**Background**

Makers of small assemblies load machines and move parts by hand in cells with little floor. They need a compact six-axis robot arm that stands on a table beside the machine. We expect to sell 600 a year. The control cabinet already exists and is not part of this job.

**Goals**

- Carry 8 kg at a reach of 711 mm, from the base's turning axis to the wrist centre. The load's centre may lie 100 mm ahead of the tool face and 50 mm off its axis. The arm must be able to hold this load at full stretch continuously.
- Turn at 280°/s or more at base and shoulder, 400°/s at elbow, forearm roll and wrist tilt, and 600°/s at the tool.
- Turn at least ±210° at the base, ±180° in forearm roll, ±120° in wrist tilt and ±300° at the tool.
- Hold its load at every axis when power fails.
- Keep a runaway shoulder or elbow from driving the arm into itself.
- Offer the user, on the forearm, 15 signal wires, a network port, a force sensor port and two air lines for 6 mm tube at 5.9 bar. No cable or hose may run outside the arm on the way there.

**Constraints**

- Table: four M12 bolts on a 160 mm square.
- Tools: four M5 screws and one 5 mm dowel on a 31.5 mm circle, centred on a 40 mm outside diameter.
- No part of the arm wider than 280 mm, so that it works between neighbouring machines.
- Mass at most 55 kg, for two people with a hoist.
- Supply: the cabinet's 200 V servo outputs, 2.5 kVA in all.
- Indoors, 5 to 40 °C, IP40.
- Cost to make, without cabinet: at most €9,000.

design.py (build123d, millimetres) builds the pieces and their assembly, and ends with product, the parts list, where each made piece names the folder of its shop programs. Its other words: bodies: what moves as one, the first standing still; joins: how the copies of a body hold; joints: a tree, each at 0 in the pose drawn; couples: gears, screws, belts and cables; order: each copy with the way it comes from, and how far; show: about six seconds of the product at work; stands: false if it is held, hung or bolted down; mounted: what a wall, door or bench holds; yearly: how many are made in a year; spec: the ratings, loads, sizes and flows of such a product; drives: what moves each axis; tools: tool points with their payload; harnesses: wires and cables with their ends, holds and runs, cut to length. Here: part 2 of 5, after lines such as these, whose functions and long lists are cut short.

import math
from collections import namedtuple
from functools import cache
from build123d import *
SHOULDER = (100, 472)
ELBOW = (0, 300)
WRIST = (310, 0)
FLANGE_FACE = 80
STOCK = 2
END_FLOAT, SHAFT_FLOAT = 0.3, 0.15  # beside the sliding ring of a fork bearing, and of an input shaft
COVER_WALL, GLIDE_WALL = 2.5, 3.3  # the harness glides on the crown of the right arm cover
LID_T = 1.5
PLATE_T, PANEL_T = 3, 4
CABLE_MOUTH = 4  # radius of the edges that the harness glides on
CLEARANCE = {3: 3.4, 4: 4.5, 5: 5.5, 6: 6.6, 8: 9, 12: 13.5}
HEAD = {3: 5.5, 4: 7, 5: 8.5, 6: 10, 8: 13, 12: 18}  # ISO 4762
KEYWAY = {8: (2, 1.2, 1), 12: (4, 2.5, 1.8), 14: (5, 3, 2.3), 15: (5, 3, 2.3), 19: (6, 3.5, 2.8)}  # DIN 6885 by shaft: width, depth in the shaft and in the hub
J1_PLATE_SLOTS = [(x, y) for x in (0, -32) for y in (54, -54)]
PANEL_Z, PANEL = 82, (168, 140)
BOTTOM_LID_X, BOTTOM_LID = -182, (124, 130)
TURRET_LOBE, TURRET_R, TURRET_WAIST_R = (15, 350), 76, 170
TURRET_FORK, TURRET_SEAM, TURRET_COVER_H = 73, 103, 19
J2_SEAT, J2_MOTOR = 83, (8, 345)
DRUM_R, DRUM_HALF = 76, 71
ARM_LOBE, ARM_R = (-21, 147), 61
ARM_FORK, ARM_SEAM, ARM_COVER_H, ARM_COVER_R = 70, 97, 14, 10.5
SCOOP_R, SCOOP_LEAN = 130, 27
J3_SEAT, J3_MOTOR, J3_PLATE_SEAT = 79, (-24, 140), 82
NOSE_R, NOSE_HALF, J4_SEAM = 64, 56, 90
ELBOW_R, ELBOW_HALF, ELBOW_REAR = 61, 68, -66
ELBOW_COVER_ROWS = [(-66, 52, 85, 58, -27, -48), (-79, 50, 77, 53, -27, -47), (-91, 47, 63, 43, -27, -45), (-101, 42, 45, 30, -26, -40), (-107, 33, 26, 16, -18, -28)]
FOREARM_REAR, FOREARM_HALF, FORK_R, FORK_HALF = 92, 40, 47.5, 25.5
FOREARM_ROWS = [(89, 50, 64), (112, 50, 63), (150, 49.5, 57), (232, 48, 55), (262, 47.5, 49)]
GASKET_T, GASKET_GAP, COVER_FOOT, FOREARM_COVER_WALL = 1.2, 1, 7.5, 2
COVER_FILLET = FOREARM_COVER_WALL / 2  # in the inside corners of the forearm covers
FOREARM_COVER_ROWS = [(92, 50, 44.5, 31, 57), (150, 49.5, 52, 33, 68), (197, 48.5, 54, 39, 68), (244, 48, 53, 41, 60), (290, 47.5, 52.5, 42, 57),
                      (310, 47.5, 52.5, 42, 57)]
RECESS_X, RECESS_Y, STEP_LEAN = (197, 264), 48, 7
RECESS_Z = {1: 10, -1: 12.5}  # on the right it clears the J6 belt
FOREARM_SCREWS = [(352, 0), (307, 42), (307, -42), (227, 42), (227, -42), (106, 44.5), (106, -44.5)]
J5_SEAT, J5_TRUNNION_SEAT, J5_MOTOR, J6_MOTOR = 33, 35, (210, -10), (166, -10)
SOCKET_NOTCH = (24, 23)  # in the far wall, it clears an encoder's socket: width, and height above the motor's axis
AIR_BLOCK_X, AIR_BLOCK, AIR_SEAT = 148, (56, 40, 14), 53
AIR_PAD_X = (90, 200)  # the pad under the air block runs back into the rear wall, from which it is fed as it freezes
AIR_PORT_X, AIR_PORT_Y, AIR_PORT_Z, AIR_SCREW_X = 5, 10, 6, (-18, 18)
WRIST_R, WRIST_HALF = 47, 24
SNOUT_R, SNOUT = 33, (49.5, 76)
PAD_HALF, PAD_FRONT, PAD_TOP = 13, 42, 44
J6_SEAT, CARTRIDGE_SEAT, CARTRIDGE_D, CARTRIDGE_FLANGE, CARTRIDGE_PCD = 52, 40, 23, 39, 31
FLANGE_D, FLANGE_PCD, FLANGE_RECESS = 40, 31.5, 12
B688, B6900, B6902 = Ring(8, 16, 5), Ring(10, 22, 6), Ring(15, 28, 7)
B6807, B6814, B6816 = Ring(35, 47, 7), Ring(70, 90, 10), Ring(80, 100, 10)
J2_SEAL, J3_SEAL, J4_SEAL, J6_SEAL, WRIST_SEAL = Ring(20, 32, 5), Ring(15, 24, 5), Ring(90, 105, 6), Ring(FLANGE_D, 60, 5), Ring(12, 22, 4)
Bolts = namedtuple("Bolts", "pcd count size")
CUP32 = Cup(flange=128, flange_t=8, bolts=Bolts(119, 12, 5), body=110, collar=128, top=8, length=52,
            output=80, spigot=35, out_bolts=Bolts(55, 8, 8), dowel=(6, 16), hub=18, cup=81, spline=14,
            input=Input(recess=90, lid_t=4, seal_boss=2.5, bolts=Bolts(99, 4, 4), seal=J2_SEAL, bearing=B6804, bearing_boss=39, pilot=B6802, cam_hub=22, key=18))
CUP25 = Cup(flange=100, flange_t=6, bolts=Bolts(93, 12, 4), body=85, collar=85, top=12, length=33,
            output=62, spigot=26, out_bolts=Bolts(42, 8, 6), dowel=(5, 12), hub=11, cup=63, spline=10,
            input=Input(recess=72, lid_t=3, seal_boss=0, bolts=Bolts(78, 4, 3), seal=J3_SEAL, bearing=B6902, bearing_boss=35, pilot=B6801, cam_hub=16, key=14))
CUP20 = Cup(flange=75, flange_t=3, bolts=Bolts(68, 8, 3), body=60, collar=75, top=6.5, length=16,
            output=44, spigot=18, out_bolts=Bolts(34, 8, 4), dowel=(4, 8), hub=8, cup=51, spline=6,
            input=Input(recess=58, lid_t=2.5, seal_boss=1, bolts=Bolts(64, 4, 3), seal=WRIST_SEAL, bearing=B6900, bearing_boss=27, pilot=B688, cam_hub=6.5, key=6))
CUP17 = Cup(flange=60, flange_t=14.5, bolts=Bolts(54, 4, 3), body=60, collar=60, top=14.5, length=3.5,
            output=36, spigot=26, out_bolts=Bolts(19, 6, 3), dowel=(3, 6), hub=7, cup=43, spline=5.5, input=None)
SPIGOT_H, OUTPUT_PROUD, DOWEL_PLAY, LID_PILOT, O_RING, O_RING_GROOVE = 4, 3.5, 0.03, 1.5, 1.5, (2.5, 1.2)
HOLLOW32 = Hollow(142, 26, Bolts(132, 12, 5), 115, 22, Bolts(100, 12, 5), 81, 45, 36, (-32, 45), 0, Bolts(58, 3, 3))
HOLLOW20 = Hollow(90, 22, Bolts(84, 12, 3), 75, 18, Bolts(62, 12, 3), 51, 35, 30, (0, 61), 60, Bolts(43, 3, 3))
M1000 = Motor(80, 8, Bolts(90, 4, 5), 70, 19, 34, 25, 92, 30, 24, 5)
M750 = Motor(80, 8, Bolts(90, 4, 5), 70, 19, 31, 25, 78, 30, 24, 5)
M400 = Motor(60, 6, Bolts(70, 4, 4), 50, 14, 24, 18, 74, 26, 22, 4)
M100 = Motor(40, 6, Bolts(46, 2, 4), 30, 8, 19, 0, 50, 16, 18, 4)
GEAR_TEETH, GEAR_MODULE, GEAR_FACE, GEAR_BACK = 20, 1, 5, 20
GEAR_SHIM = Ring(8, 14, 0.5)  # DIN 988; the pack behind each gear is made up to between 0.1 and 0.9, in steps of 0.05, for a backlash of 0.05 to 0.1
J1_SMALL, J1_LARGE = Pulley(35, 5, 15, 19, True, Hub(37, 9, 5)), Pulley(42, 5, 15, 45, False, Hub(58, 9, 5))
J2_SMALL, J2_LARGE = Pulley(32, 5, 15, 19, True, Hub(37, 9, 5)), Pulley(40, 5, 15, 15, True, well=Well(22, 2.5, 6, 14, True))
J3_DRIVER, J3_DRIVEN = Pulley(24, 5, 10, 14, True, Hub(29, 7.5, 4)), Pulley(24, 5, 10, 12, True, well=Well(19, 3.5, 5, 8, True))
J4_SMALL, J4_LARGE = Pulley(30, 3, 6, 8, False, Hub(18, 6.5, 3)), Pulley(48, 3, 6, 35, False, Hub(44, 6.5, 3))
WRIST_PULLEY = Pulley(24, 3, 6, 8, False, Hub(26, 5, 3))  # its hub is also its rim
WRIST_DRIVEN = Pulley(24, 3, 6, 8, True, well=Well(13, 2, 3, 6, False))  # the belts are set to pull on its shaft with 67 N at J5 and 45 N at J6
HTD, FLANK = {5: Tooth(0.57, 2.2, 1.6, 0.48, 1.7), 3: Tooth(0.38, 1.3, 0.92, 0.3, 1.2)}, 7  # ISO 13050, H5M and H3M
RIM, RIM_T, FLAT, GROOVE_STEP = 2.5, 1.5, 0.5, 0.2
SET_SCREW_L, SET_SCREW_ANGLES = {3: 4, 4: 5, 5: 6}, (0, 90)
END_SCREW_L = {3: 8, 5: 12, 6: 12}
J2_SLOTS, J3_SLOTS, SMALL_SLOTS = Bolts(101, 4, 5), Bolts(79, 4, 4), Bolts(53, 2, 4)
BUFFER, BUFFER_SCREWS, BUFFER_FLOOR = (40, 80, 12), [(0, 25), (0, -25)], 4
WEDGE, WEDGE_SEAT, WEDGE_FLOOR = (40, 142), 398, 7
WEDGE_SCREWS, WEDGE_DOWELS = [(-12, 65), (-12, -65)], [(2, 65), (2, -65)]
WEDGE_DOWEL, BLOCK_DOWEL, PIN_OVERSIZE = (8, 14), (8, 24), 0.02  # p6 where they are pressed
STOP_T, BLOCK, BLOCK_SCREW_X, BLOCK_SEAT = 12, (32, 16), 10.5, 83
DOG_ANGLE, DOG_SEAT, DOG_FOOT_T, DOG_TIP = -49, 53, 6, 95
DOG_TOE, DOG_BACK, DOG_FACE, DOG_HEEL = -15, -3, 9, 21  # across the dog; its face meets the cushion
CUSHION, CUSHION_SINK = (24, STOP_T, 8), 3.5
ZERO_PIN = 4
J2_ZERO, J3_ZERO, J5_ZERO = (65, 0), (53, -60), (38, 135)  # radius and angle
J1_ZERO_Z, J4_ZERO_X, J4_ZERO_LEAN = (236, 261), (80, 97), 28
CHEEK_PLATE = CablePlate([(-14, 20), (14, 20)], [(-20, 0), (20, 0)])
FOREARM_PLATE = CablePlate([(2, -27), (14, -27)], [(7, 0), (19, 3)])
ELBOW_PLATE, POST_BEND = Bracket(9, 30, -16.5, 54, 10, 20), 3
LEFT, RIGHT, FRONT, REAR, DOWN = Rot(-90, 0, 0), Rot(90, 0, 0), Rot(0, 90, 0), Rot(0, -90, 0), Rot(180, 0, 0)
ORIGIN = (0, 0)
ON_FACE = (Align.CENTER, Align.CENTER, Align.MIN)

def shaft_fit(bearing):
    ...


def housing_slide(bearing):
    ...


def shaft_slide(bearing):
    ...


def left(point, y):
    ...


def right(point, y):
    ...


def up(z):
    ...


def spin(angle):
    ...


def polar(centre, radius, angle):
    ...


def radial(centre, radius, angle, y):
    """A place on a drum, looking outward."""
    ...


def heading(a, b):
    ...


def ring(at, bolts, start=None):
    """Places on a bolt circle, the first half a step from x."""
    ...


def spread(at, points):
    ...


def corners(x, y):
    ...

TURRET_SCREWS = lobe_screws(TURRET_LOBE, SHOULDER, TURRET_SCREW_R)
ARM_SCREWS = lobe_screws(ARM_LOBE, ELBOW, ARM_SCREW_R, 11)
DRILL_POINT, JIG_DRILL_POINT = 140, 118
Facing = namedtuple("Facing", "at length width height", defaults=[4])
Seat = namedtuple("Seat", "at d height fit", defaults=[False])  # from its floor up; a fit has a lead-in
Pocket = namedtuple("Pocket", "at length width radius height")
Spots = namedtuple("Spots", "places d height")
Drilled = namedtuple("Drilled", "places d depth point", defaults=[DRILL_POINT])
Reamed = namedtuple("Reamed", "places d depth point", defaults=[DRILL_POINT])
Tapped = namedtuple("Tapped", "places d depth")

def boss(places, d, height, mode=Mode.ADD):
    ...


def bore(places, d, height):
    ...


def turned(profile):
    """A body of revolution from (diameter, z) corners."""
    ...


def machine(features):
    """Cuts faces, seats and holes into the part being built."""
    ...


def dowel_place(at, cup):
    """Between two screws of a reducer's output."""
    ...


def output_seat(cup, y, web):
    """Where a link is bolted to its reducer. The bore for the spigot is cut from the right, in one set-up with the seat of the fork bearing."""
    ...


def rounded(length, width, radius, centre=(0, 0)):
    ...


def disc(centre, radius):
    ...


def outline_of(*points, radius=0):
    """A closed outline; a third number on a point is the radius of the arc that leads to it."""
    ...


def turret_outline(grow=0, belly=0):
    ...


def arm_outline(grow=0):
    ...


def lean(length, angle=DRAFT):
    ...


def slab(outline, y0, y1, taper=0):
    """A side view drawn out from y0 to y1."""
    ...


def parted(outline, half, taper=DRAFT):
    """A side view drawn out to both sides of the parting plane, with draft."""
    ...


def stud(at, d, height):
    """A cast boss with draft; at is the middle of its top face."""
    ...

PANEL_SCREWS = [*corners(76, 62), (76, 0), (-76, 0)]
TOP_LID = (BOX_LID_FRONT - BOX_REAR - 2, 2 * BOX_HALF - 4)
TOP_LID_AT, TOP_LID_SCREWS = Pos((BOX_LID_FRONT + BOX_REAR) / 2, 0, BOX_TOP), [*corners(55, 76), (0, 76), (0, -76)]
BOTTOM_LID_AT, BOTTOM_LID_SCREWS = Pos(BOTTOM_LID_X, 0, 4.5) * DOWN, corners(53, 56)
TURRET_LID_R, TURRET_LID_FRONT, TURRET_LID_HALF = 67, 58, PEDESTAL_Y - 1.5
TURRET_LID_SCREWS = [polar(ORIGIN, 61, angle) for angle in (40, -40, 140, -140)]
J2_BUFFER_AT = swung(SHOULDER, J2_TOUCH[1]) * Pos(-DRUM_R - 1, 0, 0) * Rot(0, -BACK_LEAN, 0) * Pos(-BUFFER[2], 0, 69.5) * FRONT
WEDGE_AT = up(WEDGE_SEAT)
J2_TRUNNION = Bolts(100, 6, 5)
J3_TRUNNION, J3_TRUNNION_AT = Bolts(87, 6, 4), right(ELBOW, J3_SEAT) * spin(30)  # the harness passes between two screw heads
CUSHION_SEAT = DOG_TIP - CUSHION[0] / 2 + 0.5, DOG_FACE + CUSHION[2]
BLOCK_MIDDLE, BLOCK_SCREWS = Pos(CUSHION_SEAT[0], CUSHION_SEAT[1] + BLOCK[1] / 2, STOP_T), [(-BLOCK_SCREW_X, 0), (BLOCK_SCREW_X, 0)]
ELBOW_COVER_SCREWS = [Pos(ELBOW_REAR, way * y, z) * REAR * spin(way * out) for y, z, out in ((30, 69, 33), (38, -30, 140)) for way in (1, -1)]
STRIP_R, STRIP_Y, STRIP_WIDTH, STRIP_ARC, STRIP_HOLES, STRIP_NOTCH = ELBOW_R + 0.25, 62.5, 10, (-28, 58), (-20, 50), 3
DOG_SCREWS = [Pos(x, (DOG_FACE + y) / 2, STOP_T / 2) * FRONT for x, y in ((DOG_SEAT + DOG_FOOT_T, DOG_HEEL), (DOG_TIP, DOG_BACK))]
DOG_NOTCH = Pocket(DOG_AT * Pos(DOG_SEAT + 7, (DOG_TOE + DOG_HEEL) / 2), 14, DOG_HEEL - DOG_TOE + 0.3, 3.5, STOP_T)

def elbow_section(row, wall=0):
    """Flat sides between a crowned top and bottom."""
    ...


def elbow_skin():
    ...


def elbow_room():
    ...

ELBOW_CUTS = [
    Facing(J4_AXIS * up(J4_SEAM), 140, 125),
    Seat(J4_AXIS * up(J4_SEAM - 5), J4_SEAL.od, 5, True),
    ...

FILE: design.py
def make_elbow_housing():
    with BuildPart() as elbow:
        add(elbow_skin())
        add(elbow_room(), mode=Mode.SUBTRACT)
        machine(ELBOW_CUTS)
    return elbow.part


# ==== Forearm
FOREARM_ROOM_X = FOREARM_REAR + 8
J5_MOTOR_AT, J6_MOTOR_AT = left(J5_MOTOR, FOREARM_HALF), right(J6_MOTOR, FOREARM_HALF) * spin(180)
AIR_BLOCK_AT = Pos(AIR_BLOCK_X, 0, AIR_SEAT)
J5_TRUNNION = Bolts(56, 4, 3)
FOREARM_EARTH_AT = right((146, -36), FOREARM_HALF)
# Threads for the user's brackets, three on top and two underneath, closed by screws.
FOREARM_MOUNT_D = 10
FOREARM_MOUNTS = [[Pos(207, y, 53) for y in (20, -20)], [Pos(103, 0, 62)], [Pos(125, y, -56) * DOWN for y in (20, -20)]]


def forearm_section(row, wall=0):
    x, edge, crown = row
    half = FOREARM_HALF + STOCK
    edge, crown = edge - wall - (crown - edge) / 10, crown - wall
    with BuildSketch(Plane.YZ.offset(x)) as section:
        with BuildLine():
            ThreePointArc((half, edge), (0, crown), (-half, edge))
            Line((-half, edge), (-half, -edge))
            ThreePointArc((-half, -edge), (0, -crown), (half, -edge))
            Line((half, -edge), (half, edge))
        make_face()
    return section.sketch


def fork_throat(grow=0):
    """Side view of what the wrist sweeps at its full tilt."""
    x = WRIST[0] - grow
    return outline_of((x - 69, 19), (x - 83, 33), (x - 83, 70), (x + 70, 70), (x + 70, -70), (x - 83, -70), (x - 83, -33), (x - 69, -19), radius=3)


@cache
def forearm_skin():
    half = FOREARM_HALF + STOCK
    with BuildPart() as forearm:
        loft([forearm_section(row) for row in FOREARM_ROWS], ruled=True)
        add(parted(rounded(300, 200, 5, (FOREARM_REAR + 147.5, 0)), half + 1), mode=Mode.INTERSECT)
        tip = FORK_R + lean(FOREARM_HALF)
        add(parted(outline_of((250, -tip), (WRIST[0], -tip), (WRIST[0] + tip, 0, -tip), (WRIST[0], tip, -tip), (250, tip)), half))
        add(slab(fork_throat(), -FORK_HALF, FORK_HALF), mode=Mode.SUBTRACT)
        with BuildPart(mode=Mode.SUBTRACT):
            add(slab(fork_throat(), -SNOUT_R - 1.5, SNOUT_R + 1.5))
            add(slab(outline_of((WRIST[0], -80), (400, -80), (400, 80), (WRIST[0], 80), (WRIST[0], FORK_R - 0.5), (WRIST[0] - FORK_R + 0.5, 0, 0.5 - FORK_R),
                                (WRIST[0], 0.5 - FORK_R, 0.5 - FORK_R)), -half, half), mode=Mode.SUBTRACT)
        add([slab(disc(point, 4.5), way * 28, way * FOREARM_HALF) for point in FOREARM_SCREWS[3:5] for way in (1, -1)])  # screw bosses in the fork's throat
        for place, d, seat in ((left, CUP20.body, J5_SEAT), (right, B6807.od + 1, J5_TRUNNION_SEAT)):
            add(place(WRIST, 0) * turned([(0, 0), (d - 7, 0), (d - 4, seat + STOCK), (d + 11, seat + STOCK), (d + 12, half), (0, half)]), mode=Mode.SUBTRACT)
    return forearm.part


FOREARM_PLATE_AT = right((114, 0), -10.5)
GYRO_AT, GYRO_BOARD, GYRO_SCREWS = left((122, 0), FOREARM_HALF), (30, 52), [(-9, 21), (-9, -21), (9, 21)]
J4_OUTPUT_AT = Pos(FOREARM_REAR, 0, 0) * REAR
J4_OUTPUT_BOLTS = [at for at in ring(J4_OUTPUT_AT, HOLLOW20.bolts) if abs(at.position.Y) < FOREARM_HALF - 5]


def motor_window():
    with BuildSketch() as window:
        Circle(M100.frame / 2 + 3)
        SlotCenterToCenter(M100.bolts.pcd, 12, rotation=-45)
    return window.sketch


@cache
def forearm_room():
    half, out = FOREARM_HALF - 6, FOREARM_HALF + 20
    with BuildPart() as room:
        loft([forearm_section(row, 6) for row in FOREARM_ROWS], ruled=True)
        add(slab(rounded(300, 200, 5, (FOREARM_ROOM_X + 150, 0)), -half, half), mode=Mode.INTERSECT)
        add(slab(fork_throat(6), -out, out), mode=Mode.SUBTRACT)
        extrude(up(AIR_SEAT - 6) * rounded(AIR_PAD_X[1] - AIR_PAD_X[0], AIR_BLOCK[1] + 12, 8, (sum(AIR_PAD_X) / 2, 0)), 20, mode=Mode.SUBTRACT)
        add([slab(disc(point, 5), way * (half - 6), way * out) for point in FOREARM_SCREWS for way in (1, -1)], mode=Mode.SUBTRACT)
        add([stud(at * up(STOCK), 10, 28) for at in spread(FOREARM_PLATE_AT, FOREARM_PLATE.screws)], mode=Mode.SUBTRACT)
        for at, motor, way in ((J5_MOTOR_AT, J5_MOTOR, 1), (J6_MOTOR_AT, J6_MOTOR, -1)):
            extrude(at * up(-10) * motor_window(), 30)
            add(slab(disc(motor, M100.frame / 2), 0, -way * out))
            add(slab(rounded(*SOCKET_NOTCH, 3, (motor[0], motor[1] + SOCKET_NOTCH[1] / 2)), 0, -way * out))
        add(slab(rounded(J5_MOTOR[0] - J6_MOTOR[0], 28, 3, ((J5_MOTOR[0] + J6_MOTOR[0]) / 2, J5_MOTOR[1])), -out, out))
        add([slab(rounded(80, 17, 6, (176, 31.5)), 0, out), slab(rounded(100, 17, 6, (166, 30.5)), -out, 0)])  # windows to the motors' plugs
        add(slab(rounded(35, 77, 7, (120, 0.5)), -out, 0))  # window to the cable plate
        boss([J4_OUTPUT_AT * up(-15)], HOLLOW20.spigot - 5, 40)
    return room.part


J5_FAR_SEAT = Seat(right(WRIST, FORK_HALF - 1), B6807.od + 1, J5_TRUNNION_SEAT - FORK_HALF + 1, True)
AIR_POCKET = Pocket(AIR_BLOCK_AT * Pos(9, 0), AIR_BLOCK[0] + 24, AIR_BLOCK[1] + 6, 6, 10)
FOREARM_CUTS = [
    *[Facing(place((225, 0), FOREARM_HALF), 280, 120) for place in (left, right)],
    *[Tapped([place(point, FOREARM_HALF) for point in FOREARM_SCREWS], 4, 8) for place in (left, right)],
    Seat(left(WRIST, J5_SEAT), CUP20.flange + 1, FOREARM_HALF - J5_SEAT),
    Seat(left(WRIST, FORK_HALF - 1), CUP20.body, J5_SEAT - FORK_HALF + 1, True),
    Tapped(ring(left(WRIST, J5_SEAT), CUP20.bolts), 3, 9),
    Seat(right(WRIST, J5_TRUNNION_SEAT), 66, FOREARM_HALF - J5_TRUNNION_SEAT),
    J5_FAR_SEAT,
    Tapped(ring(right(WRIST, J5_TRUNNION_SEAT), J5_TRUNNION), 3, 11),
    *[Tapped(ring(at, SMALL_SLOTS), 4, 8) for at in (J5_MOTOR_AT, J6_MOTOR_AT)],
    Tapped(spread(GYRO_AT, GYRO_SCREWS), 3, 8),
    Tapped([FOREARM_EARTH_AT], 4, 8),
    Spots(spread(FOREARM_PLATE_AT, FOREARM_PLATE.screws), 15, STOCK + 1),
    Tapped(spread(FOREARM_PLATE_AT, FOREARM_PLATE.screws), 4, 8),
    Facing(J4_OUTPUT_AT, 140, 100),
    Seat(J4_OUTPUT_AT * up(-4), HOLLOW20.spigot, 4, True),
    Tapped(J4_OUTPUT_BOLTS, 3, 9),
    AIR_POCKET,
    Tapped(spread(AIR_BLOCK_AT, [(x, 0) for x in AIR_SCREW_X]), 4, 9),
    Drilled(spread(AIR_BLOCK_AT, [(AIR_PORT_X, AIR_PORT_Y), (AIR_PORT_X, -AIR_PORT_Y)]), 13.5, 8),
    Drilled([radial(WRIST, FORK_R, 0, FORK_HALF + 4)], 3, 2),  # zero mark
    *[cut for pair in FOREARM_MOUNTS for cut in (Spots(pair, FOREARM_MOUNT_D, 5), Tapped(pair, 4, 8))],
    Reamed([right(polar(WRIST, *J5_ZERO), FOREARM_HALF)], ZERO_PIN, FOREARM_HALF - FORK_HALF + 1),
    Reamed([Pos(J4_ZERO_X[1], 0, 0) * Rot(J4_ZERO_LEAN, 0, 0) * up(NOSE_R)], ZERO_PIN, 4, JIG_DRILL_POINT),
]


def make_forearm():
    with BuildPart() as forearm:
        add(forearm_skin())
        add(forearm_room(), mode=Mode.SUBTRACT)
        machine(FOREARM_CUTS)
    return forearm.part


# ==== Wrist housing
@cache
def wrist_skin():
    cast = WRIST_HALF + STOCK
    with BuildPart() as wrist:
        add(LEFT * spin(180) * turned([(0, -cast), (2 * WRIST_R - 7, -cast), (2 * WRIST_R - 1, 2 - WRIST_HALF), (2 * WRIST_R, 0),
                                       (2 * WRIST_R - 1, WRIST_HALF - 2), (2 * WRIST_R - 7, cast), (0, cast)]))
        add(FRONT * turned([(0, 0), (2 * SNOUT_R, 0), (2 * SNOUT_R, SNOUT[0] + 1), (0, SNOUT[0] + 1)]))
        pads = loft([Plane.YZ.offset(x) * outline_of((half, top - 0.5), (0, top), (-half, top - 0.5), (-half - 8, 20), (-half - 8, -20), (-half, 0.5 - top),
                                                     (0, -top), (half, 0.5 - top), (half + 8, -20), (half + 8, 20))
                     for x, half, top in ((2, 21, WRIST_R - 0.5), (PAD_FRONT + 1, PAD_HALF, PAD_TOP))], mode=Mode.PRIVATE)
        add(pads & parted(rounded(2 * PAD_FRONT + 1, 120, 3), WRIST_HALF + 10))
        Box(200, 2 * cast, 200, mode=Mode.INTERSECT)
        add(FRONT * turned([(0, SNOUT[0] - 2.5), (2 * SNOUT_R, SNOUT[0] - 1), (2 * SNOUT_R, SNOUT[1] + STOCK), (0, SNOUT[1] + STOCK + 1.5)]))
    return wrist.part


J5_OUTPUT_Y, J5_WEB = J5_SEAT - CUP20.length, 4.5
CARTRIDGE_BOLTS, J6_SEAL_SEAT = Bolts(CARTRIDGE_PCD, 2, 3), SNOUT[1] - J6_SEAL.width
GREASE_PLUG_AT = Pos(J6_SEAT - 3, 0, -SNOUT_R) * DOWN  # for greasing the J6 reducer
GEAR_PLUG_AT = Pos(-WRIST_R, 0, 0) * REAR  # for greasing the mitre gears
PAD_HOLES = [Pos(PAD_FRONT - 6, y, PAD_TOP) for y in (6, -6)]
UNDER_HOLES = [DOWN * Pos(x, 0, rise) * at for x, rise in ((0, 0), (-18, 0.5)) for at in PAD_HOLES]


@cache
def wrist_room():
    with BuildPart() as room:
        add(LEFT * turned([(0, -45), (38, -45), (38, 10), (14, 10), (14, 45), (0, 45)]))
        add(slab(outline_of((10, 37), (10, -37), (-WRIST_R + 8, 0, WRIST_R - 8), (-10, 37, WRIST_R - 8)), -11, 10))
        add(FRONT * turned([(0, 10), (18, 10), (18, CARTRIDGE_SEAT + 3), (33, CARTRIDGE_SEAT + 3), (33, J6_SEAT + 3), (50, J6_SEAT + 3), (50, 100), (0, 100)]))
    return room.part


WRIST_CUTS = [
    *[Pocket(place((SNOUT[0] - 55, 0), WRIST_HALF), 110, 110, 11, SNOUT_R - WRIST_HALF + 1) for place in (left, right)],  # the faces that run in the fork
    Seat(right(ORIGIN, WRIST_HALF - B6807.width - END_FLOAT), housing_slide(B6807), B6807.width + END_FLOAT, True),
    Seat(right(ORIGIN, J5_WEB - J5_OUTPUT_Y), B6807.od - 4, 30),
    *output_seat(CUP20, J5_OUTPUT_Y, J5_WEB),
    Facing(FRONT * up(SNOUT[1]), 70, 70),
    Seat(FRONT * up(J6_SEAT), CUP17.body, SNOUT[1] - J6_SEAT, True),  # the seal is pressed flush into its mouth
    Seat(FRONT * up(CARTRIDGE_SEAT), CARTRIDGE_FLANGE + 1, J6_SEAT - CARTRIDGE_SEAT),
    Seat(FRONT * up(16), CARTRIDGE_D, CARTRIDGE_SEAT - 16, True),
    Tapped(ring(FRONT * up(J6_SEAT), CUP17.bolts), 3, 7),
    Tapped(ring(FRONT * up(CARTRIDGE_SEAT), CARTRIDGE_BOLTS, 0), 3, 7),
    *[cut for holes in (PAD_HOLES, UNDER_HOLES) for cut in (Spots(holes, 7, 2), Tapped(holes, 3, 7))],
    Tapped([GREASE_PLUG_AT, GEAR_PLUG_AT], 4, 15),
    Drilled([Rot(angle, 0, 0) * left((J6_SEAL_SEAT - 3, 0), SNOUT_R) for angle in (0, 50)], 4, 0.5, JIG_DRILL_POINT),  # marks of J6
    Reamed([right(polar(ORIGIN, *J5_ZERO), WRIST_HALF)], ZERO_PIN, 6),
]


def make_wrist_housing():
    with BuildPart() as wrist:
        add(wrist_skin())
        add(wrist_room(), mode=Mode.SUBTRACT)
        machine(WRIST_CUTS)
    return wrist.part


# ==== Moulded covers; each stands on its rim and is the outer body less the room and the screw holes
Cover = namedtuple("Cover", "outer room screws feet", defaults=[()])
SCREW_WELL, SCREW_FLOOR = 9, 4


def dome(outline, y, height, edge):
    """A drafted cap with a rounded edge; y is signed, and the cap rises away from the middle plane."""
    way = math.copysign(1, y)
    with BuildPart() as cap:
        add(slab(outline, y, y + way * height, 2))
        fillet(cap.faces().sort_by(Axis.Y)[-1 if way > 0 else 0].edges(), edge)
    return cap.part


def screw_notch(grow, flare, floor, floor_r=0):
    """A drafted notch round a screw's head, open along x."""
    r = SCREW_WELL / 2 + grow
    (x, y), (far_x, far_y) = (touch := polar(ORIGIN, r, 90 + flare)), polar(touch, 25, flare)
    with BuildPart() as notch:
        extrude(up(floor) * outline_of((far_x, far_y), (x, y), (-r, 0, -r), (x, -y, -r), (far_x, -far_y)), 46, dir=(0, 0, 1), taper=-3)
        if floor_r:
            fillet(notch.edges().group_by(Axis.Z)[0].sort_by(Axis.X)[:-1], floor_r)
    return notch.part


def with_screw_wells(outer, room, screws, wall, corner_screws=(), floor_r=0):
    """Notches the rim for each screw head, and gives the notch a wall on the inside. The x of each screw's place points at the rim."""
    flares = [(at, 45 if k in corner_screws else 8) for k, at in enumerate(screws)]
    with BuildPart() as outside:
        add(outer)
        add([at * screw_notch(0, flare, SCREW_FLOOR, floor_r) for at, flare in flares], mode=Mode.SUBTRACT)
    with BuildPart() as inside:
        add(room)
        add([at * screw_notch(0.6 * wall, flare, -1) for at, flare in flares], mode=Mode.SUBTRACT)
    return Cover(outside.part, inside.part, screws)


def rim_screws(points, headings, y):
    """Places on a side cover; y is signed."""
    return [left(point, y) * spin(-angle) if y > 0 else right(point, -y) * spin(angle) for point, angle in zip(points, headings)]


def across_lobes(a, b):
    return [heading(a, b) + turn for turn in (90, -90, 90, -90)]


def shell_of(cover):
    with BuildPart() as shell:
        add(cover.outer)
        add(cover.room, mode=Mode.SUBTRACT)
        bore(cover.screws, CLEARANCE[4], SCREW_FLOOR)
        if cover.feet:
            add(cover.feet)
    return shell.part


@cache
def turret_cover():
    outer = dome(turret_outline(), TURRET_SEAM, TURRET_COVER_H, 14)
    room = dome(turret_outline(-COVER_WALL), TURRET_SEAM, TURRET_COVER_H - COVER_WALL, 14 - COVER_WALL)
    return with_screw_wells(outer, room, rim_screws(TURRET_SCREWS, across_lobes(TURRET_LOBE, SHOULDER), TURRET_SEAM), COVER_WALL)


@cache
def arm_cover(way):
    crown = COVER_WALL if way > 0 else GLIDE_WALL
    outer = dome(arm_outline(), way * ARM_SEAM, ARM_COVER_H, ARM_COVER_R)
    room = dome(arm_outline(-COVER_WALL), way * ARM_SEAM, ARM_COVER_H - crown, ARM_COVER_R - COVER_WALL)
    return with_screw_wells(outer, room, rim_screws(ARM_SCREWS, across_lobes(ARM_LOBE, ELBOW), way * ARM_SEAM), COVER_WALL)


@cache
def elbow_cover():
    bodies, depth = [], ELBOW_REAR - ELBOW_COVER_ROWS[-1][0]
    for wall in (0, COVER_WALL):
        with BuildPart() as body:
            loft([elbow_section((x + wall * (ELBOW_REAR - x) / depth, *sizes), wall) for x, *sizes in ELBOW_COVER_ROWS])
        bodies.append(body.part)
    return with_screw_wells(*bodies, ELBOW_COVER_SCREWS, COVER_WALL)


FOREARM_SEAM = FOREARM_HALF + GASKET_GAP


def on_step(way, z):
    """A socket's place on the step of the recess, which leans by its draft."""
    return Pos(RECESS_X[0], way * RECESS_Y, z) * spin(STEP_LEAN * way) * Pos(0, way * 9.5) * FRONT


STEP_WALL = FOREARM_COVER_WALL + lean(FOREARM_COVER_WALL, STEP_LEAN)
USER_SEAT_AT, DATA_SOCKETS_AT = on_step(1, 26), [on_step(-1, 20), on_step(-1, 34)]
USER_SOCKET_AT = USER_SEAT_AT * up(GASKET_GAP)


def forearm_cover_section(row, wall):
    x, rim, shoulder, flat, face = row
    rim, flat, face, shoulder = rim - wall, flat - wall / 2.5, face - wall, shoulder - wall / 2.5
    upper = [(FOREARM_SEAM, rim), (shoulder, rim - lean(shoulder - FOREARM_SEAM, 3)), (face, flat)]
    with BuildSketch(Plane.YZ.offset(x)) as section:
        Polygon(*[(y, -z) for y, z in upper], *reversed(upper), align=None)
        fillet(section.vertices().sort_by(Axis.X)[2:], 5 - wall)
    return section.sketch


def socket_recess(way, wall):
    """A step, a ramp and a ledge; their hollow corners are rounded."""
    (step, run_out), face = RECESS_X, FOREARM_COVER_ROWS[-1][-1]
    corner = (step - wall, RECESS_Y - wall, RECESS_Z[way] - wall)
    with BuildPart() as recess:
        with BuildSketch(Plane.XY.offset(corner[2] - 1)):
            Polygon(corner[:2], (2 * run_out - step, 2 * face - RECESS_Y - wall), (step - wall - lean(30, STEP_LEAN), RECESS_Y + 30), align=None)
        extrude(amount=60)
        split(bisect_by=Plane((0, RECESS_Y, corner[2]), z_dir=(0, lean(1, 2), 1)))
        if not wall:
            fillet(recess.edges().sort_by_distance(corner)[:3], COVER_FILLET)
    return recess.part


def forearm_cover_body(way, wall):
    with BuildPart() as body:
        sections = [forearm_cover_section(row, wall) for row in FOREARM_COVER_ROWS]
        for stretch in (sections[:2], sections[1:3], sections[2:5], sections[4:]):
            loft(stretch)
        revolve(sections[-1].face().split(Plane.XY), Axis((WRIST[0], 0, 0), (0, 1, 0)), 180)
        add(slab(rounded(400, 200, 5, (FOREARM_REAR + 200.2 + wall, 0)), FOREARM_SEAM - 1, 80, 2), mode=Mode.INTERSECT)
        add(socket_recess(way, wall), mode=Mode.SUBTRACT)
    return body.part


def wall_corners(room, rim):
    """The edges of a cover's room where two walls meet at more than 25 degrees."""
    normals = {}
    for face in room.faces() - [rim]:
        for edge in face.edges():
            normals.setdefault(edge, []).append(face.normal_at(edge @ 0.5))
    return [edge for edge, pair in normals.items() if pair[0].get_angle(pair[-1]) > 25]


@cache
def forearm_cover(way):
    """A foot under each screw passes through the gasket and sets its squeeze."""
    notches, screws = (rim_screws(FOREARM_SCREWS, (0, 90, -90, 90, -90, 135, -135), y) for y in (FOREARM_SEAM, way * FOREARM_SEAM))
    outer, room, *_ = with_screw_wells(forearm_cover_body(way, 0), forearm_cover_body(way, FOREARM_COVER_WALL), notches, FOREARM_COVER_WALL, (5, 6), COVER_FILLET)
    room = room.fillet(COVER_FILLET, wall_corners(room, room.faces().sort_by(Axis.Y)[0]))
    if way < 0:
        outer, room = outer.mirror(Plane.XZ), room.mirror(Plane.XZ)
    return Cover(outer, room, screws, [at * tube(COVER_FOOT, CLEARANCE[4], -GASKET_GAP, 0) for at in screws])


def make_turret_cover():
    return shell_of(turret_cover())


def make_left_arm_cover():
    return shell_of(arm_cover(1))


def make_right_arm_cover():
    return shell_of(arm_cover(-1))


def make_elbow_cover():
    return shell_of(elbow_cover())


def make_left_forearm_cover():
    with BuildPart() as cover:
        add(shell_of(forearm_cover(1)))
        extrude(USER_SEAT_AT * d_sub_cutout(D_SUB_E), 3, both=True, mode=Mode.SUBTRACT)
    return cover.part


def make_right_forearm_cover():
    with BuildPart() as cover:
        add(shell_of(forearm_cover(-1)))
        bore([at * up(-3) for at in DATA_SOCKETS_AT], 8.2, 6)
    return cover.part


# ==== Sheet pieces
def plate(outline, thickness, *hole_sets):
    with BuildPart() as sheet:
        extrude(outline, thickness, dir=(0, 0, 1))
        for points, d in hole_sets:
            bore(list(points), d, thickness)
    return sheet.part


def make_top_lid():
    return plate(rounded(*TOP_LID, 5), LID_T, (TOP_LID_SCREWS, CLEARANCE[4]))


def make_bottom_lid():
    return plate(rounded(*BOTTOM_LID, 10), LID_T, (BOTTOM_LID_SCREWS, CLEARANCE[4]))


def make_turret_lid():
    with BuildSketch() as outline:
        Circle(TURRET_LID_R)
        with Locations((TURRET_LID_FRONT, 0)):
            Rectangle(2 * TURRET_LID_R, 2 * TURRET_LID_HALF, align=(Align.MAX, Align.CENTER), mode=Mode.INTERSECT)
        fillet(outline.vertices(), 8)
    return plate(outline.sketch, LID_T, (TURRET_LID_SCREWS, CLEARANCE[4]))


# D-sub shells to IEC 60807: flange length, hole distance, length of the rear shell.
D_SUB_E, D_SUB_B, D_SUB_C = (30.8, 25, 19.3), (53, 47, 41.3), (69.3, 63.5, 57.7)
D_SUB_BODY, D_SUB_PLAY = 10.7, 0.8

POWER_SOCKET, POWER_SCREWS, SIGNAL_SOCKET, USER_SOCKET, RELEASE_SOCKET = (14, 32), corners(41.5, 16), (24, -4), (42, -24), (38, -44)
NETWORK_SOCKET, SENSOR_SOCKET, AIR_UNIONS, EARTH_POINT = (-2, -26), (-2, -44), [(-54, -44), (-54, -22)], (-52, 30)


def d_sub_holes(shell):
    return [(shell[1] / 2, 0), (-shell[1] / 2, 0)]


def d_sub_cutout(shell, hole=3.2):
    with BuildSketch() as cutout:
        RectangleRounded(shell[2] + D_SUB_PLAY, D_SUB_BODY + D_SUB_PLAY, 2)
        if hole:
            with Locations(d_sub_holes(shell)):
                Circle(hole / 2)
    return cutout.sketch


PANEL_D_SUBS = [(SIGNAL_SOCKET, D_SUB_C), (USER_SOCKET, D_SUB_E), (RELEASE_SOCKET, D_SUB_B)]
PANEL_M3 = [at for point, shell in PANEL_D_SUBS for at in spread(Pos(*point, PANEL_T), d_sub_holes(shell))]
PANEL_M4 = spread(Pos(*POWER_SOCKET, PANEL_T), POWER_SCREWS)
PANEL_CUTS = [Tapped(PANEL_M3, 3, PANEL_T + 2), Tapped([*PANEL_M4, Pos(*EARTH_POINT, PANEL_T)], 4, PANEL_T + 2)]


def make_connector_plate():
    with BuildPart() as panel:
        add(plate(rounded(*PANEL, 5), PANEL_T, (PANEL_SCREWS, CLEARANCE[4]), ([NETWORK_SOCKET, SENSOR_SOCKET], 8.2), (AIR_UNIONS, 14.3)))
        extrude(rounded(66, 35, 3, POWER_SOCKET), PANEL_T, mode=Mode.SUBTRACT)  # bulkhead housing size 10B
        for point, shell in PANEL_D_SUBS:
            extrude(Pos(*point) * d_sub_cutout(shell, 0), PANEL_T, mode=Mode.SUBTRACT)
        machine(PANEL_CUTS)
    return panel.part


USER_PLATE_CUTS = [Tapped(spread(up(PLATE_T), d_sub_holes(D_SUB_E)), 3, PLATE_T + 2)]


def make_user_plate():  # takes the jack posts of the forearm's user socket from inside the cover
    slot = (D_SUB_E[2] + D_SUB_PLAY) / 2
    half = [(15.5, 10.5), (15.5, -3), (slot, -3), (slot, 6.2)]
    with BuildPart() as yoke:
        extrude(outline_of(*half, *[(-x, y) for x, y in half[::-1]], radius=2.4), PLATE_T, dir=(0, 0, 1))
        machine(USER_PLATE_CUTS)
    return yoke.part


STOP_BLOCK_CUTS = [Tapped(spread(BLOCK_MIDDLE, BLOCK_SCREWS), 6, STOP_T + 2), Reamed([BLOCK_MIDDLE], BLOCK_DOWEL[0], STOP_T + 2)]


def make_stop_block():
    """The cushion is bonded between two lips; a dowel between the screws takes the blow into the cheek."""
    (x, y), half, back = CUSHION_SEAT, BLOCK[0] / 2, CUSHION_SEAT[1] + BLOCK[1]
    with BuildSketch() as outline:
        add(outline_of((x - half, y - CUSHION_SINK), (x + half, y - CUSHION_SINK), (x + half, back - 6), (x + half - 6, back), (x - half, back), radius=1))
        add(rounded(CUSHION[0] + 1.2, 6, 0.5, (x, y - 3)), mode=Mode.SUBTRACT)
    with BuildPart() as block:
        extrude(outline.sketch, STOP_T)
        machine(STOP_BLOCK_CUTS)
    return block.part


def make_stop_cushion():
    return plate(rounded(*CUSHION[:2], 1), CUSHION[2])


DOG_CUTS = [Drilled([at], CLEARANCE[6], at.position.X - DOG_SEAT + 1) for at in DOG_SCREWS]


def make_stop_dog():
    """Its foot sits in a notch of the elbow's drum; a blow tips it about its toe, against both screws."""
    instep = DOG_SEAT + DOG_FOOT_T
    with BuildSketch() as outline:
        add(outline_of((DOG_SEAT, DOG_HEEL), (DOG_SEAT, DOG_TOE), (instep, DOG_TOE), (DOG_TIP, DOG_BACK), (DOG_TIP, DOG_FACE), (instep, DOG_FACE), (instep, DOG_HEEL)))
        fillet(outline.vertices().filter_by_position(Axis.X, instep - 1, DOG_TIP + 1), 0.8)
        fillet(outline.vertices().group_by(Axis.X)[0], DOG_NOTCH.radius)
    with BuildPart() as dog:
        extrude(outline.sketch, STOP_T)
        machine(DOG_CUTS)
    return dog.part


WEDGE_FACE = WEDGE_AT.inverse() * J2_BUFFER_AT
WEDGE_SEATS = spread(up(WEDGE_FLOOR), WEDGE_SCREWS)
WEDGE_PINS = [at * DOWN * spin(90) for at in spread(WEDGE_AT * up(WEDGE_DOWEL[1] / 2), WEDGE_DOWELS)]
WEDGE_CUTS = [Drilled(spread(DOWN, WEDGE_SCREWS), CLEARANCE[6], WEDGE_FLOOR + 1), Reamed(spread(DOWN, WEDGE_DOWELS), WEDGE_DOWEL[0], WEDGE_DOWEL[1] / 2 + 1),
              *[Pocket(at * Pos(-4, math.copysign(4, at.position.Y)), 21, 21, 6, 22) for at in WEDGE_SEATS], Tapped(spread(WEDGE_FACE, BUFFER_SCREWS), 5, 11)]


def make_stop_wedge():
    """Carries the J2 buffer over the turret's lid, from one pedestal to the other; a round and a diamond pin take the sideways part of a blow."""
    with BuildPart() as wedge:
        Box(*WEDGE, 40, align=ON_FACE)
        split(bisect_by=Plane(WEDGE_FACE), keep=Keep.BOTTOM)
        machine(WEDGE_CUTS)
    return wedge.part


def motor_bolts(at, motor):
    return ring(at, motor.bolts, -45)


def motor_plate_cuts(motor):
    return [Tapped(motor_bolts(up(motor.plate_t), motor), motor.bolts.size, motor.plate_t + 2)]


def motor_plate(motor, outline, slots, size, pull):
    """The slots run the way of the belt's pull."""
    with BuildPart() as sheet:
        with BuildSketch():
            add(outline)
            Circle(motor.pilot / 2 + 0.2, mode=Mode.SUBTRACT)
            with Locations(slots):
                SlotCenterToCenter(3, CLEARANCE[size], rotation=pull, mode=Mode.SUBTRACT)
        extrude(amount=motor.plate_t)
        machine(motor_plate_cuts(motor))
    return sheet.part


def slot_points(bolts, start=None):
    return [at.position for at in ring(up(0), bolts, start)]


def make_j1_motor_plate():
    outline = outline_of((42, -42), (42, 42), (10, 42), (10, 62), (-42, 62), (-42, -62), (10, -62), (10, -42), radius=5)
    return motor_plate(M1000, outline, J1_PLATE_SLOTS, 5, 0)


def make_j2_motor_plate():
    return motor_plate(M750, disc(ORIGIN, 58.5), slot_points(J2_SLOTS, 0), 5, -heading(J2_MOTOR, SHOULDER))


def make_j3_motor_plate():
    return motor_plate(M400, disc(ORIGIN, 46), slot_points(J3_SLOTS, 0), 4, SCOOP_LEAN - heading(J3_MOTOR, ELBOW))


def make_small_motor_plate():
    outline = outline_of((22, -22), (22, 8), (8, 32), (-8, 32), (-22, 22), (-22, -8), (-8, -32), (8, -32), radius=4)
    return motor_plate(M100, outline, slot_points(SMALL_SLOTS), 4, 0)


def cable_plate(shape):
    """A bar for the ties, on a stem from the two screws."""
    (a, b), (start, end) = shape
    middle = (a[0] + b[0]) / 2, a[1]
    with BuildSketch() as outline:
        for p, q, width in ((a, b, 10), (middle, (middle[0], 0), 7), (start, end, 8)):
            with Locations(((p[0] + q[0]) / 2, (p[1] + q[1]) / 2)):
                SlotCenterToCenter(math.dist(p, q), width, rotation=heading(p, q))
    return plate(outline.sketch, PLATE_T, (shape.screws, CLEARANCE[4]))


def make_cheek_cable_plate():
    return cable_plate(CHEEK_PLATE)


def make_forearm_cable_plate():
    return cable_plate(FOREARM_PLATE)


def post_place(bracket):
    """The underside of the post, where it leaves the bend along -x."""
    return Pos(bracket.root, 0, PLATE_T + POST_BEND) * Rot(0, bracket.angle, 0) * up(-PLATE_T - POST_BEND)


def bracket_flat(bracket, end):
    """The foot, and the post unfolded to this length."""
    with BuildSketch() as outline:
        add(rounded(end - bracket.root, bracket.width, 3, ((bracket.root - end) / 2, 0)))
        SlotCenterToCenter(bracket.pitch, bracket.width, rotation=90 - bracket.skew)
    return plate(outline.sketch, PLATE_T, (slot_points(Bolts(bracket.pitch, 2, 4), 90 - bracket.skew), CLEARANCE[4]))


def make_elbow_cable_plate():
    """A foot, and a post for the tie that leans the way the harness runs."""
    bracket, cut = ELBOW_PLATE, Plane.YZ.offset(ELBOW_PLATE.root)
    flat = bracket_flat(bracket, bracket.post)
    with BuildPart() as sheet:
        add(flat.split(cut))
        revolve(sheet.faces().sort_by(Axis.X)[0], Axis((bracket.root, 0, PLATE_T + POST_BEND), (0, 1, 0)), bracket.angle)
        add(post_place(bracket) * Pos(-bracket.root, 0) * flat.split(cut, Keep.BOTTOM))
    return sheet.part


def make_stop_strip():
    """Its notch meets the mark on the left cheek when J3 is at zero."""
    outer, (start, end) = STRIP_R + PLATE_T, STRIP_ARC
    arc = outline_of(polar(ORIGIN, STRIP_R, start), (*polar(ORIGIN, STRIP_R, end), -STRIP_R), polar(ORIGIN, outer, end), (*polar(ORIGIN, outer, start), outer))
    with BuildPart() as strip:
        add(slab(arc, -STRIP_WIDTH / 2, STRIP_WIDTH / 2))
        bore([radial(ORIGIN, STRIP_R - 1, angle, 0) for angle in STRIP_HOLES], CLEARANCE[4], 4)
        bore([radial(ORIGIN, STRIP_R - 1, 0, STRIP_WIDTH / 2)], STRIP_NOTCH, 5)
    return strip.part


def make_forearm_gasket():
    def edge(inset):
        top = [(max(x, FOREARM_REAR + inset), half - inset) for x, half, *_ in FOREARM_COVER_ROWS]
        tip = FORK_R - inset
        return outline_of(*top, (WRIST[0] + tip, 0, tip), (WRIST[0], -tip, tip), *[(x, -z) for x, z in top[-2::-1]])

    with BuildSketch() as outline:
        add(edge(0))
        add(edge(4), mode=Mode.SUBTRACT)
        with Locations(FOREARM_SCREWS):
            Circle(5.3)
    return plate(outline.sketch, GASKET_T, (FOREARM_SCREWS, COVER_FOOT + 0.1))


def make_socket_gasket():
    """Under the flange of the forearm's user socket."""
    with BuildSketch() as outline:
        RectangleRounded(D_SUB_E[0], 16, 2)
        add(d_sub_cutout(D_SUB_E, 0), mode=Mode.SUBTRACT)
        SlotCenterToCenter(D_SUB_E[1], 3.2, mode=Mode.SUBTRACT)
    return plate(outline.sketch, GASKET_T)


HEAT_SHEET = (56, 7, 5)  # squeezed by a fifth between the J1 motor and its ledge


def make_heat_sheet():
    return plate(rounded(*HEAT_SHEET[:2], 1), HEAT_SHEET[2])


# ==== Turned and milled pieces
# Steps are (diameter, z of their upper end); mouth is the radius with which the bore flares at its upper end.
Lathe = namedtuple("Lathe", "start outside inside edge mouth", defaults=[0.4, 0])


def stepped(start, steps, way, edge):
    """Corners along a stepped face, outside (way 1) or inside (-1), with every exposed edge chamfered."""
    points, z = [], start
    for k, (d, end) in enumerate(steps):
        low, high = (not 0 <= j < len(steps) or way * (d - steps[j][0]) > 3 * edge for j in (k - 1, k + 1))
        points += [(d - 2 * way * edge, z), (d, z + edge)] if low else [(d, z)]
        points += [(d, end - edge), (d - 2 * way * edge, end)] if high else [(d, end)]
        z = end
    return points


def lathe_body(shape):
    top = shape.outside[-1][1]
    inside = stepped(shape.start, shape.inside, -1, shape.edge) if shape.inside else [(0, shape.start), (0, top)]
    with BuildPart() as body:
        add(turned(stepped(shape.start, shape.outside, 1, shape.edge) + inside[::-1]))
        if shape.mouth:
            r, throat = shape.inside[-1][0] / 2, top - shape.mouth
            with BuildSketch(Plane.XZ):
                add(outline_of((0, throat), (r, throat), (r + shape.mouth, top, shape.mouth), (0, top)))
            revolve(axis=Axis.Z, mode=Mode.SUBTRACT)
    return body.part


Flats = namedtuple("Flats", "d start end angles")
Key = namedtuple("Key", "d middle length run_out", defaults=[0])  # on the +x side of a shaft; its slot may run out through the shaft's end


def cut_flats(*all_flats):
    for d, start, end, angles in all_flats:
        with Locations([spin(angle) * Pos(d / 2 - FLAT + 1, 0, (start + end) / 2) for angle in angles]):
            Box(2, d, abs(end - start), mode=Mode.SUBTRACT)


def key_place(key):
    return Pos(key.d / 2 - KEYWAY[key.d][1], 0, key.middle) * FRONT


def make_key(key, run_out=0):
    width = KEYWAY[key.d][0]
    with BuildPart() as bar:
        with BuildSketch():
            with Locations((-run_out / 2, 0)):
                SlotOverall(key.length + run_out, width)
        extrude(amount=width)
    return bar.part


def cut_keyway(d):
    """Right through a hub's bore."""
    width, _, depth = KEYWAY[d]
    Box(d / 2 + depth, width, 200, align=(Align.MIN, Align.CENTER, Align.CENTER), mode=Mode.SUBTRACT)


def lathe_part(shape, cuts=(), flats=(), keys=()):
    with BuildPart() as part:
        add(lathe_body(shape))
        machine(cuts)
        cut_flats(*flats)
        for key in keys:
            add(key_place(key) * make_key(key, key.run_out), mode=Mode.SUBTRACT)
    return part.part


def bolt_holes(bolts, top, depth, start=None):
    return [Drilled(ring(up(top), bolts, start), CLEARANCE[bolts.size], depth + 0.5)]


def tip_radius(pulley):
    return round(pulley.teeth * pulley.pitch / (2 * math.pi) - HTD[pulley.pitch].cord, 2)


def half_track(pulley):
    return (pulley.belt + 1) / 2


def has_rim(pulley):
    return not pulley.hub or pulley.hub.d < 2 * tip_radius(pulley)


def set_screw_z(pulley):
    return -half_track(pulley) - (pulley.hub.length + RIM_T * has_rim(pulley)) / 2


def pulley_blank(pulley):
    """The belt's middle lies at z = 0. The two pulleys of a belt have their rims on opposite sides."""
    half, tip, hub, well = half_track(pulley), tip_radius(pulley), pulley.hub, pulley.well
    rim, track = (2 * (tip + RIM), -half), (2 * tip, half)
    if well:
        inside = [(well.d, well.depth - half - RIM_T), (pulley.bore, half)] if well.in_rim else [(pulley.bore, half - well.depth), (well.d, half)]
        return Lathe(-half - RIM_T, [rim, track], inside), []
    steps = [(hub.d, -half - RIM_T), rim] if has_rim(pulley) else [(hub.d, -half)]
    places = [spin(angle) * Pos(hub.d / 2, 0, set_screw_z(pulley)) * FRONT for angle in SET_SCREW_ANGLES]
    return Lathe(-half - hub.length, [*steps, track], [(pulley.bore, half)]), [Tapped(places, hub.set_screw, (hub.d - pulley.bore) / 2 + 2.4)]


def groove_points(pulley, inset=0):
    """The top of a tooth, the two ends of its flank and the floor of the groove on x, on a line that keeps inset from the metal."""
    tooth, tip = HTD[pulley.pitch], tip_radius(pulley)
    centre = tip - tooth.depth + tooth.root_r, 0
    along, across = polar(ORIGIN, centre[0], -FLANK)
    flank = math.sqrt((tip - tooth.tip_r)**2 - (across + tooth.root_r + tooth.tip_r)**2) - along
    foot = polar(centre, tooth.root_r - inset, 90 + FLANK)
    head = polar(foot, flank, FLANK)
    top = polar(ORIGIN, tip + inset, heading(ORIGIN, polar(head, tooth.tip_r + inset, 90 + FLANK)))
    return top, head, foot, (tip - tooth.depth + inset, 0)


def groove_outline(pulley):
    tooth, (top, head, foot, floor) = HTD[pulley.pitch], groove_points(pulley)
    with BuildSketch() as groove:
        add(outline_of((top[0] + 1, 0), (top[0] + 1, top[1]), top, (*head, tooth.tip_r), foot, (*floor, -tooth.root_r)))
        mirror(about=Plane.XZ)
    return groove.sketch


def make_pulley(pulley):
    half = half_track(pulley)
    with BuildPart() as wheel:
        add(lathe_part(*pulley_blank(pulley)))
        groove = groove_outline(pulley)
        with BuildSketch(Plane.XY.offset(GROOVE_STEP - half)):
            with PolarLocations(0, pulley.teeth, 180 / pulley.teeth):
                add(groove)
        extrude(amount=2 * half, mode=Mode.SUBTRACT)
        if pulley.keyed:
            cut_keyway(pulley.bore)
    return wheel.part


# The input of a fork's reducer, from outside: pulley, seal, bearing, the shaft's collar, wave generator, pilot bearing.
def adapter_top(cup):
    return cup.top + cup.input.lid_t + cup.input.seal_boss


def seal_z(cup):
    return adapter_top(cup) - cup.input.seal.width


def input_bearing_z(cup):
    return seal_z(cup) - 1 - cup.input.bearing.width


def collar_z(cup):
    return input_bearing_z(cup) - 1


def pilot_bearing_z(cup):
    return collar_z(cup) - cup.input.cam_hub - cup.input.pilot.width


def pulley_z(cup):
    return adapter_top(cup) + 0.5


def belt_z(cup, pulley):
    return pulley_z(cup) + (0 if pulley.well.in_rim else RIM_T) + half_track(pulley)


def end_washer_z(cup, pulley):
    return pulley_z(cup) + 2 * half_track(pulley) + RIM_T - pulley.well.depth


OIL_PLUGS = ring(up(adapter_top(CUP25)), Bolts(54, 2, 4))  # to fill and to drain J3


def adapter(cup):
    """Closes the reducer, and carries the input bearing and the shaft seal."""
    unit, start, top = cup.input, input_bearing_z(cup), adapter_top(cup)
    lid = cup.top + unit.lid_t
    nose = [(unit.seal.od + 10, top)] if top > lid else []
    shape = Lathe(start, [(unit.bearing_boss, cup.top - LID_PILOT), (unit.recess - 0.04, cup.top), (unit.bolts.pcd + 2 * unit.bolts.size, lid), *nose],
                  [(housing_slide(unit.bearing), start + unit.bearing.width), (unit.seal.od - 2.5, seal_z(cup)), (unit.seal.od, top)])
    plugs = [Tapped(OIL_PLUGS, 4, unit.lid_t + LID_PILOT + 2)] if cup is CUP25 else []
    return shape, [*bolt_holes(unit.bolts, lid, unit.lid_t, 0), *plugs]


def cam_key(cup):
    return Key(cup.input.pilot.bore, collar_z(cup) - cup.input.cam_hub / 2, cup.input.key)


def pulley_key(cup, pulley):
    return Key(pulley.bore, (pulley_z(cup) + end_washer_z(cup, pulley)) / 2, pulley.well.key, 4)


def input_shaft(cup, pulley):
    """The wave generator is keyed, and shut in between the collar and the pilot bearing."""
    unit, screw, end = cup.input, pulley.well.screw, end_washer_z(cup, pulley) - END_FLOAT
    journal_end = input_bearing_z(cup) + unit.bearing.width - END_FLOAT if unit.seal is WRIST_SEAL else pulley_z(cup)
    steps = [(shaft_fit(unit.pilot), collar_z(cup)), (unit.bearing.bore + 2.5, input_bearing_z(cup)), (shaft_fit(unit.bearing), journal_end), (pulley.bore - 0.02, end)]
    return Lathe(pilot_bearing_z(cup), steps, []), [Tapped([up(end)], screw, END_SCREW_L[screw])], [], [cam_key(cup), pulley_key(cup, pulley)]


def trunnion(bearing, bolts, reach):
    """Carries the far side of a fork, and slides in its bearing; the harness passes through its rounded mouth."""
    rim = bolts.size
    return Lathe(-reach - bearing.width, [(shaft_slide(bearing), END_FLOAT - reach), (bearing.bore + 3.97, 0), (bolts.pcd + HEAD[bolts.size] + 3, rim)],
                 [(bearing.bore - 9, rim)], mouth=CABLE_MOUTH), bolt_holes(bolts, rim, rim)


J2_TRUNNION_PART = trunnion(B6816, J2_TRUNNION, J2_SEAT - DRUM_HALF)
J3_TRUNNION_PART = trunnion(B6814, J3_TRUNNION, J3_SEAT - ELBOW_HALF)
# The wrist's round pieces are measured from the wrist centre along their own axes.
TRUNNION_TOP, WRIST_BELT_Y, CROSS_WASHER = (J5_SEAT + z for z in (adapter_top(CUP20), belt_z(CUP20, WRIST_DRIVEN), end_washer_z(CUP20, WRIST_DRIVEN)))
CROSS_SEAL = TRUNNION_TOP - WRIST_SEAL.width
NEAR_BEARING, J6_FAR_BEARING, CROSS_FAR_BEARING = GEAR_BACK + 2, 39, J5_SEAT + input_bearing_z(CUP20)
SEAL_SLEEVE_Y = CROSS_FAR_BEARING + B6900.width


def shaft_seats(bearing, far_bearing, end):
    return [(housing_slide(bearing), NEAR_BEARING + bearing.width), (bearing.od - 2.5, far_bearing), (housing_slide(bearing), end)]


def bearing_spacer(bearing, far_bearing):
    """Stands between two inner rings, and is as long as the housing's land between the outer ones."""
    return Lathe(NEAR_BEARING + bearing.width, [(bearing.bore + 2.6, far_bearing)], [(bearing.bore + 0.1, far_bearing)], edge=0.1)


J5_TRUNNION_PART = (Lathe(WRIST_HALF - B6807.width,
                          [(shaft_fit(B6807), WRIST_HALF), (B6807.bore + 4, FORK_HALF), (B6807.od + 0.97, J5_TRUNNION_SEAT), (64, J5_TRUNNION_SEAT + 4), (30, TRUNNION_TOP)],
                          [(25, NEAR_BEARING), *shaft_seats(B6900, CROSS_FAR_BEARING, TRUNNION_TOP)]),
                    bolt_holes(J5_TRUNNION, J5_TRUNNION_SEAT + 4, 4))
CARTRIDGE_PART = (Lathe(NEAR_BEARING, [(CARTRIDGE_D - 0.04, CARTRIDGE_SEAT), (CARTRIDGE_FLANGE, CARTRIDGE_SEAT + 4)],
                        shaft_seats(B688, J6_FAR_BEARING, CARTRIDGE_SEAT + 4)),
                  bolt_holes(CARTRIDGE_BOLTS, CARTRIDGE_SEAT + 4, 4, 0))
CROSS_SPACER, J6_SPACER = bearing_spacer(B6900, CROSS_FAR_BEARING), bearing_spacer(B688, J6_FAR_BEARING)
SEAL_SLEEVE = Lathe(SEAL_SLEEVE_Y, *[[(d, J5_SEAT + pulley_z(CUP20))] for d in (WRIST_SEAL.bore, WRIST_DRIVEN.bore)], edge=0.2)
J6_REDUCER_Z = J6_SEAT + CUP17.top
J6_CAM = J6_FAR_BEARING + B688.width, J6_SEAT + 0.5 + CUP17.spline
J6_KEY = Key(B688.bore, J6_CAM[1] - 5.5, 10, 2)
CROSS_KEY = pulley_key(CUP20, WRIST_DRIVEN)._replace(middle=J5_SEAT + pulley_key(CUP20, WRIST_DRIVEN).middle)


def gear_shaft(bearing, far_bearing, washer, key):
    """Its end screw clamps what it carries, both inner rings and their spacer against the collar; gear and shims lie on the collar's other side."""
    end, slip = washer - END_FLOAT, GEAR_SHIM.bore - 0.02
    steps = [(slip, GEAR_BACK + GEAR_SHIM.width), (bearing.bore + 2.5, NEAR_BEARING), (shaft_fit(bearing), far_bearing + bearing.width - END_FLOAT), (slip, end)]
    return Lathe(8, steps, []), [Tapped([up(end)], 3, END_SCREW_L[3])], [Flats(GEAR_SHIM.bore, GEAR_BACK - 1, 8, SET_SCREW_ANGLES)], [key]


CROSS_SHAFT_PART, J6_SHAFT_PART = gear_shaft(B6900, CROSS_FAR_BEARING, CROSS_WASHER, CROSS_KEY), gear_shaft(B688, J6_FAR_BEARING, J6_CAM[1], J6_KEY)
SLEEVE_GAP, SLEEVE_WALL, SLEEVE_FLANGE, J1_SLEEVE_L, J4_SLEEVE_L = 1, 1, 2, 96, 71
BARB, BARB_L, SKIRT_L, SKIRT_WALL, BUSH_H = 0.3, 2, 5, 1.6, 4.5


def sleeve(unit, length):
    """Keeps the harness off the fast hollow input shaft; a pilot centres it in the reducer's output, and a barb at its free end holds the bush."""
    outer = unit.bore - 2 * SLEEVE_GAP
    return (Lathe(-length, [(outer + 2 * BARB, BARB_L - length), (outer, -2), (unit.shaft + 0.02, 0), (unit.sleeve_bolts.pcd + 8, SLEEVE_FLANGE)],
                  [(outer - 2 * SLEEVE_WALL, SLEEVE_FLANGE)], edge=BARB, mouth=CABLE_MOUTH), bolt_holes(unit.sleeve_bolts, SLEEVE_FLANGE, SLEEVE_FLANGE))


def sleeve_bush(unit):
    """A bell mouth for the harness to glide on; its skirt snaps over the sleeve's end, which lies at z = 0."""
    outer = unit.bore - 2 * SLEEVE_GAP
    inner = outer - 2 * SLEEVE_WALL
    return Lathe(-SKIRT_L, [(outer + 2 * SKIRT_WALL, 0), (inner + 2 * CABLE_MOUTH + 2, BUSH_H)],
                 [(outer, -BARB_L - 0.2), (outer + 2 * BARB + 0.1, 0), (inner, BUSH_H)], edge=BARB, mouth=CABLE_MOUTH)


J1_SLEEVE_PART, J4_SLEEVE_PART = sleeve(HOLLOW32, J1_SLEEVE_L), sleeve(HOLLOW20, J4_SLEEVE_L)
J6_OUTPUT = J6_REDUCER_Z + CUP17.length
FLANGE_BACK = up(J6_OUTPUT - SPIGOT_H) * DOWN
TOOL_FLANGE_PART = (Lathe(J6_OUTPUT - SPIGOT_H, [(CUP17.spigot - 0.03, J6_OUTPUT + 0.2), (FLANGE_D - 0.02, FLANGE_FACE)], [(FLANGE_RECESS, FLANGE_FACE)]),
                    [Tapped(ring(up(FLANGE_FACE), Bolts(FLANGE_PCD, 4, 5)), 5, 6.3), Reamed([Pos(-FLANGE_PCD / 2, 0, FLANGE_FACE)], 5, 5),
                     Tapped(ring(FLANGE_BACK, CUP17.out_bolts), 3, 6), Reamed([dowel_place(FLANGE_BACK, CUP17)], CUP17.dowel[0], 4)])
AIR_INLETS = spread(DOWN, [(AIR_PORT_X, AIR_PORT_Y), (AIR_PORT_X, -AIR_PORT_Y)])
AIR_OUTLETS = [Pos(AIR_BLOCK[0] / 2, y, AIR_PORT_Z) * FRONT for y in (-AIR_PORT_Y, AIR_PORT_Y)]
AIR_SCREWS = [Pos(x, 0, 6) for x in AIR_SCREW_X]
AIR_BLOCK_CUTS = [Spots(AIR_SCREWS, 8, 12), Drilled(AIR_SCREWS, CLEARANCE[4], 7), Drilled(AIR_INLETS, 4.2, AIR_PORT_Z + 2), Tapped(AIR_INLETS, 5, 5),
                  Drilled(AIR_OUTLETS, 4.2, AIR_BLOCK[0] / 2 - AIR_PORT_X + 3), Tapped(AIR_OUTLETS, 5, 5)]


def air_block_outline():
    half, height = AIR_BLOCK[0] / 2, AIR_BLOCK[2]
    return outline_of((-half, 0), (half, 0), (half, height - 2), (half - 2, height, -2), (8, height), (-half, 7, -100))


def make_air_block():
    with BuildPart() as block:
        add(slab(air_block_outline(), -AIR_BLOCK[1] / 2, AIR_BLOCK[1] / 2))
        machine(AIR_BLOCK_CUTS)
    return block.part


def make_j1_motor_pulley():
    return make_pulley(J1_SMALL)


def make_j1_input_pulley():
    return make_pulley(J1_LARGE)


def make_j2_pulley():
    return make_pulley(J2_SMALL)


def make_j2_input_pulley():
    return make_pulley(J2_LARGE)


def make_j3_pulley():
    return make_pulley(J3_DRIVER)


def make_j3_input_pulley():
    return make_pulley(J3_DRIVEN)


def make_j4_motor_pulley():
    return make_pulley(J4_SMALL)


def make_j4_input_pulley():
    return make_pulley(J4_LARGE)


def make_wrist_pulley():
    return make_pulley(WRIST_PULLEY)


def make_wrist_input_pulley():
    return make_pulley(WRIST_DRIVEN)


def make_j2_adapter():
    return lathe_part(*adapter(CUP32))


def make_j3_adapter():
    return lathe_part(*adapter(CUP25))


def make_j5_adapter():
    return lathe_part(*adapter(CUP20))
